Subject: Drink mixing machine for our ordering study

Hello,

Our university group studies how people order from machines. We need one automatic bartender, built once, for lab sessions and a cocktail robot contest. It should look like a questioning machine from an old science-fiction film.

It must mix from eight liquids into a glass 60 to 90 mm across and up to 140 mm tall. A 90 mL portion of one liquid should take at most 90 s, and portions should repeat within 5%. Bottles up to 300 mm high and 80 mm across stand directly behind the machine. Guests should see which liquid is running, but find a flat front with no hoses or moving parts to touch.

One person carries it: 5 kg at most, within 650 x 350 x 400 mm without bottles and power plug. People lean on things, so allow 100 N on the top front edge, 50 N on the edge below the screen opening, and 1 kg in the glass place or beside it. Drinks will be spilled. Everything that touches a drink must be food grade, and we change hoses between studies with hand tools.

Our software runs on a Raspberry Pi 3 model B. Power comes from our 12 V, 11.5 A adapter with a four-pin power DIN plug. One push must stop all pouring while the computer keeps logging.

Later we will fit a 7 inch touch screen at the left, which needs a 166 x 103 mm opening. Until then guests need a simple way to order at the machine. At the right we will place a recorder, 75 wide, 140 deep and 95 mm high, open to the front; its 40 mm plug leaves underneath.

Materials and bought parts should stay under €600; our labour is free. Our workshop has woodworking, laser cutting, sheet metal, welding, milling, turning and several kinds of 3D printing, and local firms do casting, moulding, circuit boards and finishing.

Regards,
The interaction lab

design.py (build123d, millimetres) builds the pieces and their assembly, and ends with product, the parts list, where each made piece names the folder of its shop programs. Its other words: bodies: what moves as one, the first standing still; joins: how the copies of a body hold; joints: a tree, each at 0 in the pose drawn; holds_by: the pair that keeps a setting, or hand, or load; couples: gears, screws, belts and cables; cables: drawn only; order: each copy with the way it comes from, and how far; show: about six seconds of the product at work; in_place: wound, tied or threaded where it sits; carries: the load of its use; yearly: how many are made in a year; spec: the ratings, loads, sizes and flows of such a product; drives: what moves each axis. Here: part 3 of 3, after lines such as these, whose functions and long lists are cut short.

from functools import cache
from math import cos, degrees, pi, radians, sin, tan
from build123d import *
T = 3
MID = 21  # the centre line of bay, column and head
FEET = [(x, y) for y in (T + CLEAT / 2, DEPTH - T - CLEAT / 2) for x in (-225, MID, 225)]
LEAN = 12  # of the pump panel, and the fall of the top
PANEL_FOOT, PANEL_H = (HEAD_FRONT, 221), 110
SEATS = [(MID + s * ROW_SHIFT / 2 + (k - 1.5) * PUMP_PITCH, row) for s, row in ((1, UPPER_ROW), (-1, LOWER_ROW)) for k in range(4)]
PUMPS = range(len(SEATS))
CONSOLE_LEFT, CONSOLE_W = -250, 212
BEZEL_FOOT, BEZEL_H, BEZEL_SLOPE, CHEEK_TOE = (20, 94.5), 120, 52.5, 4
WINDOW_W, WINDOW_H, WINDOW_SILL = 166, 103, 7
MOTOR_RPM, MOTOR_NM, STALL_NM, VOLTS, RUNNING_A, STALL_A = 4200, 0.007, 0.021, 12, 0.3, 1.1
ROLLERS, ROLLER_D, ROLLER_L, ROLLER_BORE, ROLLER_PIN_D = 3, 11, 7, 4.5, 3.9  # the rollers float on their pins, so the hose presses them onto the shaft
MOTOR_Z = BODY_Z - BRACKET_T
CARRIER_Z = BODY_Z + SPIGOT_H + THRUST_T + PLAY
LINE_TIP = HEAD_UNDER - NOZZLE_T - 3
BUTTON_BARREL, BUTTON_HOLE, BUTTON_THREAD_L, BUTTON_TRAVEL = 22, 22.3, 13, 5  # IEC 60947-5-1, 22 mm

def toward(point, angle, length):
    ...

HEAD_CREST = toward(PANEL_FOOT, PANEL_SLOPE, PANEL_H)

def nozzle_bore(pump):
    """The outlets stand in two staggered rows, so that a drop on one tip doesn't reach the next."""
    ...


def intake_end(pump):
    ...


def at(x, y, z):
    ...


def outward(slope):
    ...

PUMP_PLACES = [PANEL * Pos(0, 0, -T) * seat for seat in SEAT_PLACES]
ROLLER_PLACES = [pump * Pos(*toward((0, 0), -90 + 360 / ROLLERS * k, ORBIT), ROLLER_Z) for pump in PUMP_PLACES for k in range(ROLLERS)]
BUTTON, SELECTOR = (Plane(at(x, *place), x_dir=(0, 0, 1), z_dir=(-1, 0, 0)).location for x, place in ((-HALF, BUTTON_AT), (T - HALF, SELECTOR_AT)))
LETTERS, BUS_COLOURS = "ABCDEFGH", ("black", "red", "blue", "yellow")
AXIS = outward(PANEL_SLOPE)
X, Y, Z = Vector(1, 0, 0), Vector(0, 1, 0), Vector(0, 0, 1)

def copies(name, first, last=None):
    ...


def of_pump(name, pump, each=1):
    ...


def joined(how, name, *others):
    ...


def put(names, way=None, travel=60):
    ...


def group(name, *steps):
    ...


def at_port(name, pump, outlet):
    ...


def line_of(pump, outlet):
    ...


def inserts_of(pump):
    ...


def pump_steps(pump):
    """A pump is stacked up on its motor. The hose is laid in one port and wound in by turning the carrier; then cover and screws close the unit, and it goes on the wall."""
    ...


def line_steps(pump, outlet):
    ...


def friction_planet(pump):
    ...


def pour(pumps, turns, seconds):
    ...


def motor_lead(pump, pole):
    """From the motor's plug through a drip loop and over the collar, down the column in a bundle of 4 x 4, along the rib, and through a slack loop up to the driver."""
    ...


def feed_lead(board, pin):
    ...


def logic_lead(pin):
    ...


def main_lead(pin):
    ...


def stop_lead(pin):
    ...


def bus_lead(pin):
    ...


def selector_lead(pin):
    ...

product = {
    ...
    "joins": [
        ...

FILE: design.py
        *joined("glue", "Left cheek", "Left deck"),
        *joined("glue", "Cable plate", "Left deck"),  # a bead of silicone, which a knife cuts
        *joined("glue", "Right cheek", "Middle deck"),
        *[join for side in copies("Housing side", 1, 2) for join in joined("glue", side, "Housing roof", "Housing back", "Right deck")],
        *joined("tie", "Rib-1", *copies("Cable tie", 1, 2)),
        *[join for k in PUMPS for join in joined("press", f"Pump hose-{k + 1}", *of_pump("Elbow", k, 2))],
        *[join for k in PUMPS for join in joined("press", line_of(k, True), at_port("Elbow", k, True), "Nozzle holder")],
        *[join for k in PUMPS for join in joined("press", line_of(k, False), at_port("Elbow", k, False), "Hose rail", "Hose keeper")],
        *[[at_port("Hose clip", k, outlet), line_of(k, outlet), "clamp"] for k in PUMPS for outlet in (False, True)],
        *[join for k in PUMPS for join in joined("press", f"Pump body-{k + 1}", *of_pump("Dowel", k, 2))],
        *joined("press", "Head floor", *copies("Tee nut", 1, 2)),
        *joined("press", "Selector knob", "Selector shaft"),
        # The knurled inserts are melted in with a hot tip, not pressed cold
        *[join for k in PUMPS for join in joined("press", f"Motor bracket-{k + 1}", *inserts_of(k))],
        *joined("press", "Display holder", *copies("Small insert", 1, 4)),
        *joined("solder", "Driver board-1", "Stacking header-1", *copies("Two-way socket", 1, 4), "Feed socket-1", "Four-way socket-1"),
        *joined("solder", "Driver board-2", "Stacking header-2", *copies("Two-way socket", 5, 8), "Feed socket-2", "Four-way socket-2"),
        *joined("solder", "Power board", "Three-way socket", *copies("Feed socket", 3, 4), "Main socket", "Stop socket"),
        *joined("solder", "Computer board", "Computer chips", "Computer ports"),
        # Plugs are held by their spring contacts and latch bumps, and come out by hand
        *[[f"{kind} plug-{k}", f"{kind} socket-{k}", "press"] for kind, count in (("Two-way", 8), ("Three-way", 1), ("Four-way", 2), ("Feed", 4), ("Main", 1), ("Stop", 1)) for k in range(1, count + 1)],
        *[[f"Two-way plug-{len(SEATS) + k + 1}", f"Motor socket-{k + 1}", "press"] for k in PUMPS],
        *joined("press", "Four-way plug-3", "Selector"),
        *joined("press", "USB plug", "Computer ports"),
        *joined("press", "Display plug", "Display backpack"),
    ],
    "joints": [
        *[{"name": f"pump {LETTERS[k]}", "type": "hinge", "on": "frame", "moves": f"rotor {LETTERS[k]}", "at": (PUMP_PLACES[k] * Pos(0, 0, CARRIER_Z)).position, "axis": AXIS} for k in PUMPS],
        *[{"name": f"motor {LETTERS[k]}", "type": "hinge", "on": "frame", "moves": f"shaft {LETTERS[k]}", "at": (PUMP_PLACES[k] * Pos(0, 0, MOTOR_Z)).position, "axis": AXIS} for k in PUMPS],
        *[{"name": f"roller pin {k + 1}", "type": "hinge", "on": f"rotor {LETTERS[k // ROLLERS]}", "moves": f"roller {k + 1}", "at": (place * Pos(0, 0, ROLLER_L / 2)).position, "axis": AXIS}
          for k, place in enumerate(ROLLER_PLACES)],
        {"name": "stop", "type": "slide", "on": "frame", "moves": "button", "at": BUTTON.position, "axis": X, "range": [0, BUTTON_TRAVEL], "holds_by": ["Stop button-1", "Stop switch-1"]},
        {"name": "select", "type": "hinge", "on": "frame", "moves": "knob", "at": SELECTOR.position, "axis": X, "holds_by": ["Selector shaft-1", "Selector-1"]},
    ],
    # A friction planet: the shaft spins the rollers, they roll round on the hose and take their carrier along.
    "couples": [couple for k in PUMPS for couple in friction_planet(k)],
    "drives": [{"joint": f"motor {LETTERS[k]}", "by": [f"Motor-{k + 1}", f"Motor shaft-{k + 1}"], "rated": MOTOR_NM, "peak": STALL_NM, "speed": 6 * MOTOR_RPM, "brake": False} for k in PUMPS],
    # Supply: 12 V 11.5 A from an external adapter, by the keyed socket (15 A), 1.5 mm2 leads and the two-way main plug (12 A) to the power board's 7.5 A fuse.
    #   It carries 4.0 A with all pumps running, and 10.4 A while all eight start at once.
    # Pump rail: 12 V, 2.4 A running and 8.8 A at the peak, through the three-way stop plug (12 A) and the stop button (10 A), which cuts all eight motors.
    #   Each driver board has a 3 A fuse of its own and a 0.75 mm2 feed on VH plugs (10 A): 1.2 A running, 4.4 A at the peak. The fuse rides out a start, and the adapter has the current to blow it on a short.
    # Logic rail: 5 V 3 A, from the converter on the power board (2 A fuse) by the three-way plug and a 0.33 mm2 USB lead to the computer; it stays on when the pumps are stopped.
    # Motors A to D: TB6612 bridges (1.2 A, 3.2 A peak) on the lower driver board; E to H: on the upper one; each by a red and a black lead with an XH plug (3 A) at both ends.
    #   A motor draws 0.3 A running and 1.1 A stalled; the PTC on its own board cuts a jammed one off.
    # Driver boards: I2C from the computer through the stacking headers. Their 3.3 V comes from the pump rail, so releasing the stop button starts nothing.
    #   A watchdog on each holds its bridges in standby unless the pouring loop pulses GPIO 17: the pumps stop 0.2 s after the computer hangs, reboots or loses its supply.
    # Display and selector knob: 5 V and I2C from the four-way sockets of the upper and the lower driver board. The knob picks a drink, priming or rinsing, and a push starts it;
    #   the computer's wireless web menu does the same. There are no brakes, encoders on the pumps, sensors or fans.
    "cables": [
        *[motor_lead(k, pole) for k in PUMPS for pole in (0, 1)],
        *[feed_lead(board, pin) for board in (0, 1) for pin in (0, 1)],
        *[lead(pin) for lead in (logic_lead, main_lead, stop_lead) for pin in (0, 1)],
        *[lead(pin) for lead in (bus_lead, selector_lead) for pin in range(4)],
    ],
    "order": [
        put("Column front"), put(copies("Wire guide", 1, 2), Y), put("Column back", Y), put("Rib-1", -X), put("Rib-2", X),
        group("bay", put("Bay backing"), put("Bay liner", Z)), put("@bay", -Y, 240),
        group("front", put("Front wall"), put([*copies("Wall strip", 1, 3), "Cleat-2"], Y)), put("@front", -Y),

        group("rear", put("Rear wall"), put([*copies("Wall strip", 4, 5), "Cleat-5"], -Y), put(["Power socket", "Power socket contacts"], Y), put("Power socket nut", -Y)), put("@rear", Y),
        group("display", put("Display holder"), put(copies("Small insert", 1, 4), Y, 20), put(["Display board", "Display frame", "Display glass", "Display backpack"], Y, 30),
              put(copies("Display screw", 1, 4), Y, 20), put("Display plug", -X, 20)),
        group("left wall", put("Left wall"), put("Left wall lining", X, 200), put("Cleat-1", Y), put("Cleat-4", -Y), put("@display", Y),
              put(["Stop switch", "Stop button"], -X), put("Stop switch nut", X), put("Stop contacts", X),
              put(["Selector", "Selector shaft"], X), put("Selector nut", -X, 30), put("Selector knob", -X, 30), put("Four-way plug-3", X, 12)), put("@left wall", -X, 200),
        group("right wall", put("Right wall"), put("Right wall lining", -X, 120), put("Cleat-3", Y), put("Cleat-6", -Y)), put("@right wall", X, 120),
        group("middle deck", put("Middle deck"), put(copies("Deck strip", 1, 2), -Z)), put("@middle deck", Z, 240), put("Left deck", Z), put("Cable plate", Z, 20), put("Right deck", Z),
        group("console", put("Left cheek"), put("Bezel", X), put("Sill rib", X), put("Console brow", X), put("Console roof", X), put("Console back", X), put("Right cheek", X)), put("@console", Z, 120),
        group("housing", put("Housing back"), put("Housing side-1", -X), put("Housing side-2", X), put("Housing roof", Z)), put("@housing", Z, 120),
        group("head", put("Head floor"), put(copies("Tee nut", 1, 2), Z, 20), *[put(guide, Z, 20) for guide in copies("Wire guide", 3, 5)], put(copies("Head end", 1, 2), Z),
              put("Lower strip", -Y), put("Hose rail", Y)), put("@head", Z, 120),
        group("pump wall", put("Panel backing"), put("Left pump panel", AXIS), put("Right pump panel", AXIS), put(copies("Panel cleat", 1, 2), -AXIS, 30),
              *[step for k in PUMPS for step in pump_steps(k)], *[step for outlet in (True, False) for k in PUMPS for step in line_steps(k, outlet)]),
        {**put("@pump wall"), "path": [AXIS * (T + 1), Z * (PANEL_FOOT[1] + PANEL_H)]}, put(copies("Panel screw", 1, 2), -X, 20), put(copies("Panel screw", 3, 4), X, 20),
        put("Nozzle holder", -Z, 20), put("Nozzle hood", -Y), put(copies("Nozzle screw", 1, 2), -Z, 20), put(copies("Two-way plug", 9, 16), -AXIS, 12),
        put(copies("Cleat", 7, 10), Z, 80), put(copies("Cleat", 11, 14), Z, 40),
        put("Head cover", Z, 80), put(copies("Case screw", 7, 10), Y, 30), put("Hose keeper", Y, 30),
        *[{**put(f"Cable tie-{k}"), "in_place": "tied"} for k in (1, 2)],
        put("Head top", outward(-LEAN)), put(copies("Top screw", 1, 4), outward(-LEAN), 30),
        *[group(f"driver {k + 1}", put(f"Driver board-{k + 1}"), put(f"Stacking header-{k + 1}", -Z, 20),
                put([*copies("Two-way socket", 4 * k + 1, 4 * k + 4), f"Feed socket-{k + 1}", f"Four-way socket-{k + 1}"], Z, 20), put(f"Four-way plug-{k + 1}", -X, 12)) for k in range(2)],
        group("power", put("Power board"), put(["Three-way socket", *copies("Feed socket", 3, 4), "Main socket", "Stop socket"], Z, 20)),
        group("floor", put("Floor"), put(copies("Board post", 1, 8), Z, 20), put(copies("Board screw", 1, 8), -Z, 20),
              put(["Computer board", "Computer chips", "Computer ports"], Z), put(copies("Stack post", 1, 4), Z, 30), put("@driver 1", Z), put(copies("Stack post", 5, 8), Z, 30),
              put("@driver 2", Z), put("@power", Z), put(copies("Board screw", 9, 16), Z, 20), put("USB plug", Y, 12), put(copies("Two-way plug", 1, 8), Y, 12),
              put(["Three-way plug", *copies("Feed plug", 3, 4)], -Y, 12), put(copies("Feed plug", 1, 2), X, 12), put(["Main plug", "Stop plug"], Y, 12)),
        put("@floor", -Z, 80),
        *[put([f"Foot-{k}", f"Foot washer-{k}"], -Z, 20) for k in range(1, len(FEET) + 1)], put(copies("Case screw", 1, 6), -Z, 30),
    ],
    "show": [{"move": {"select": 90}, "seconds": 0.5}, pour(PUMPS[:4], 2, 2), pour(PUMPS[4:], 2, 2), pour(PUMPS, 3.5, 1.5), pour(PUMPS, 3, 0.7)],
    "carries": [{"on": ["Bay liner-1"], "newtons": 10}, {"on": ["Middle deck-1"], "newtons": 10}],
    "spec": {
        "grams": 3200,
        "volts": VOLTS, "watts": 48,
        "loads": [{"on": "Head top-1", "newtons": 100, "way": -Z, "at": at(MID, *HEAD_CREST)},  # a hand that leans on the head, and one that presses the window's sill
                  {"on": "Bezel-1", "newtons": 50, "way": -outward(BEZEL_SLOPE), "at": at(CONSOLE_LEFT + CONSOLE_W / 2, *toward(BEZEL_FOOT, BEZEL_SLOPE, WINDOW_SILL / 2))}],
        "flows": [{"of": "water", "bar": 0.5, "in": intake_end(k) - Z, "out": at(*nozzle_bore(k), LINE_TIP + 1), "bore": 1} for k in PUMPS],
    },
}
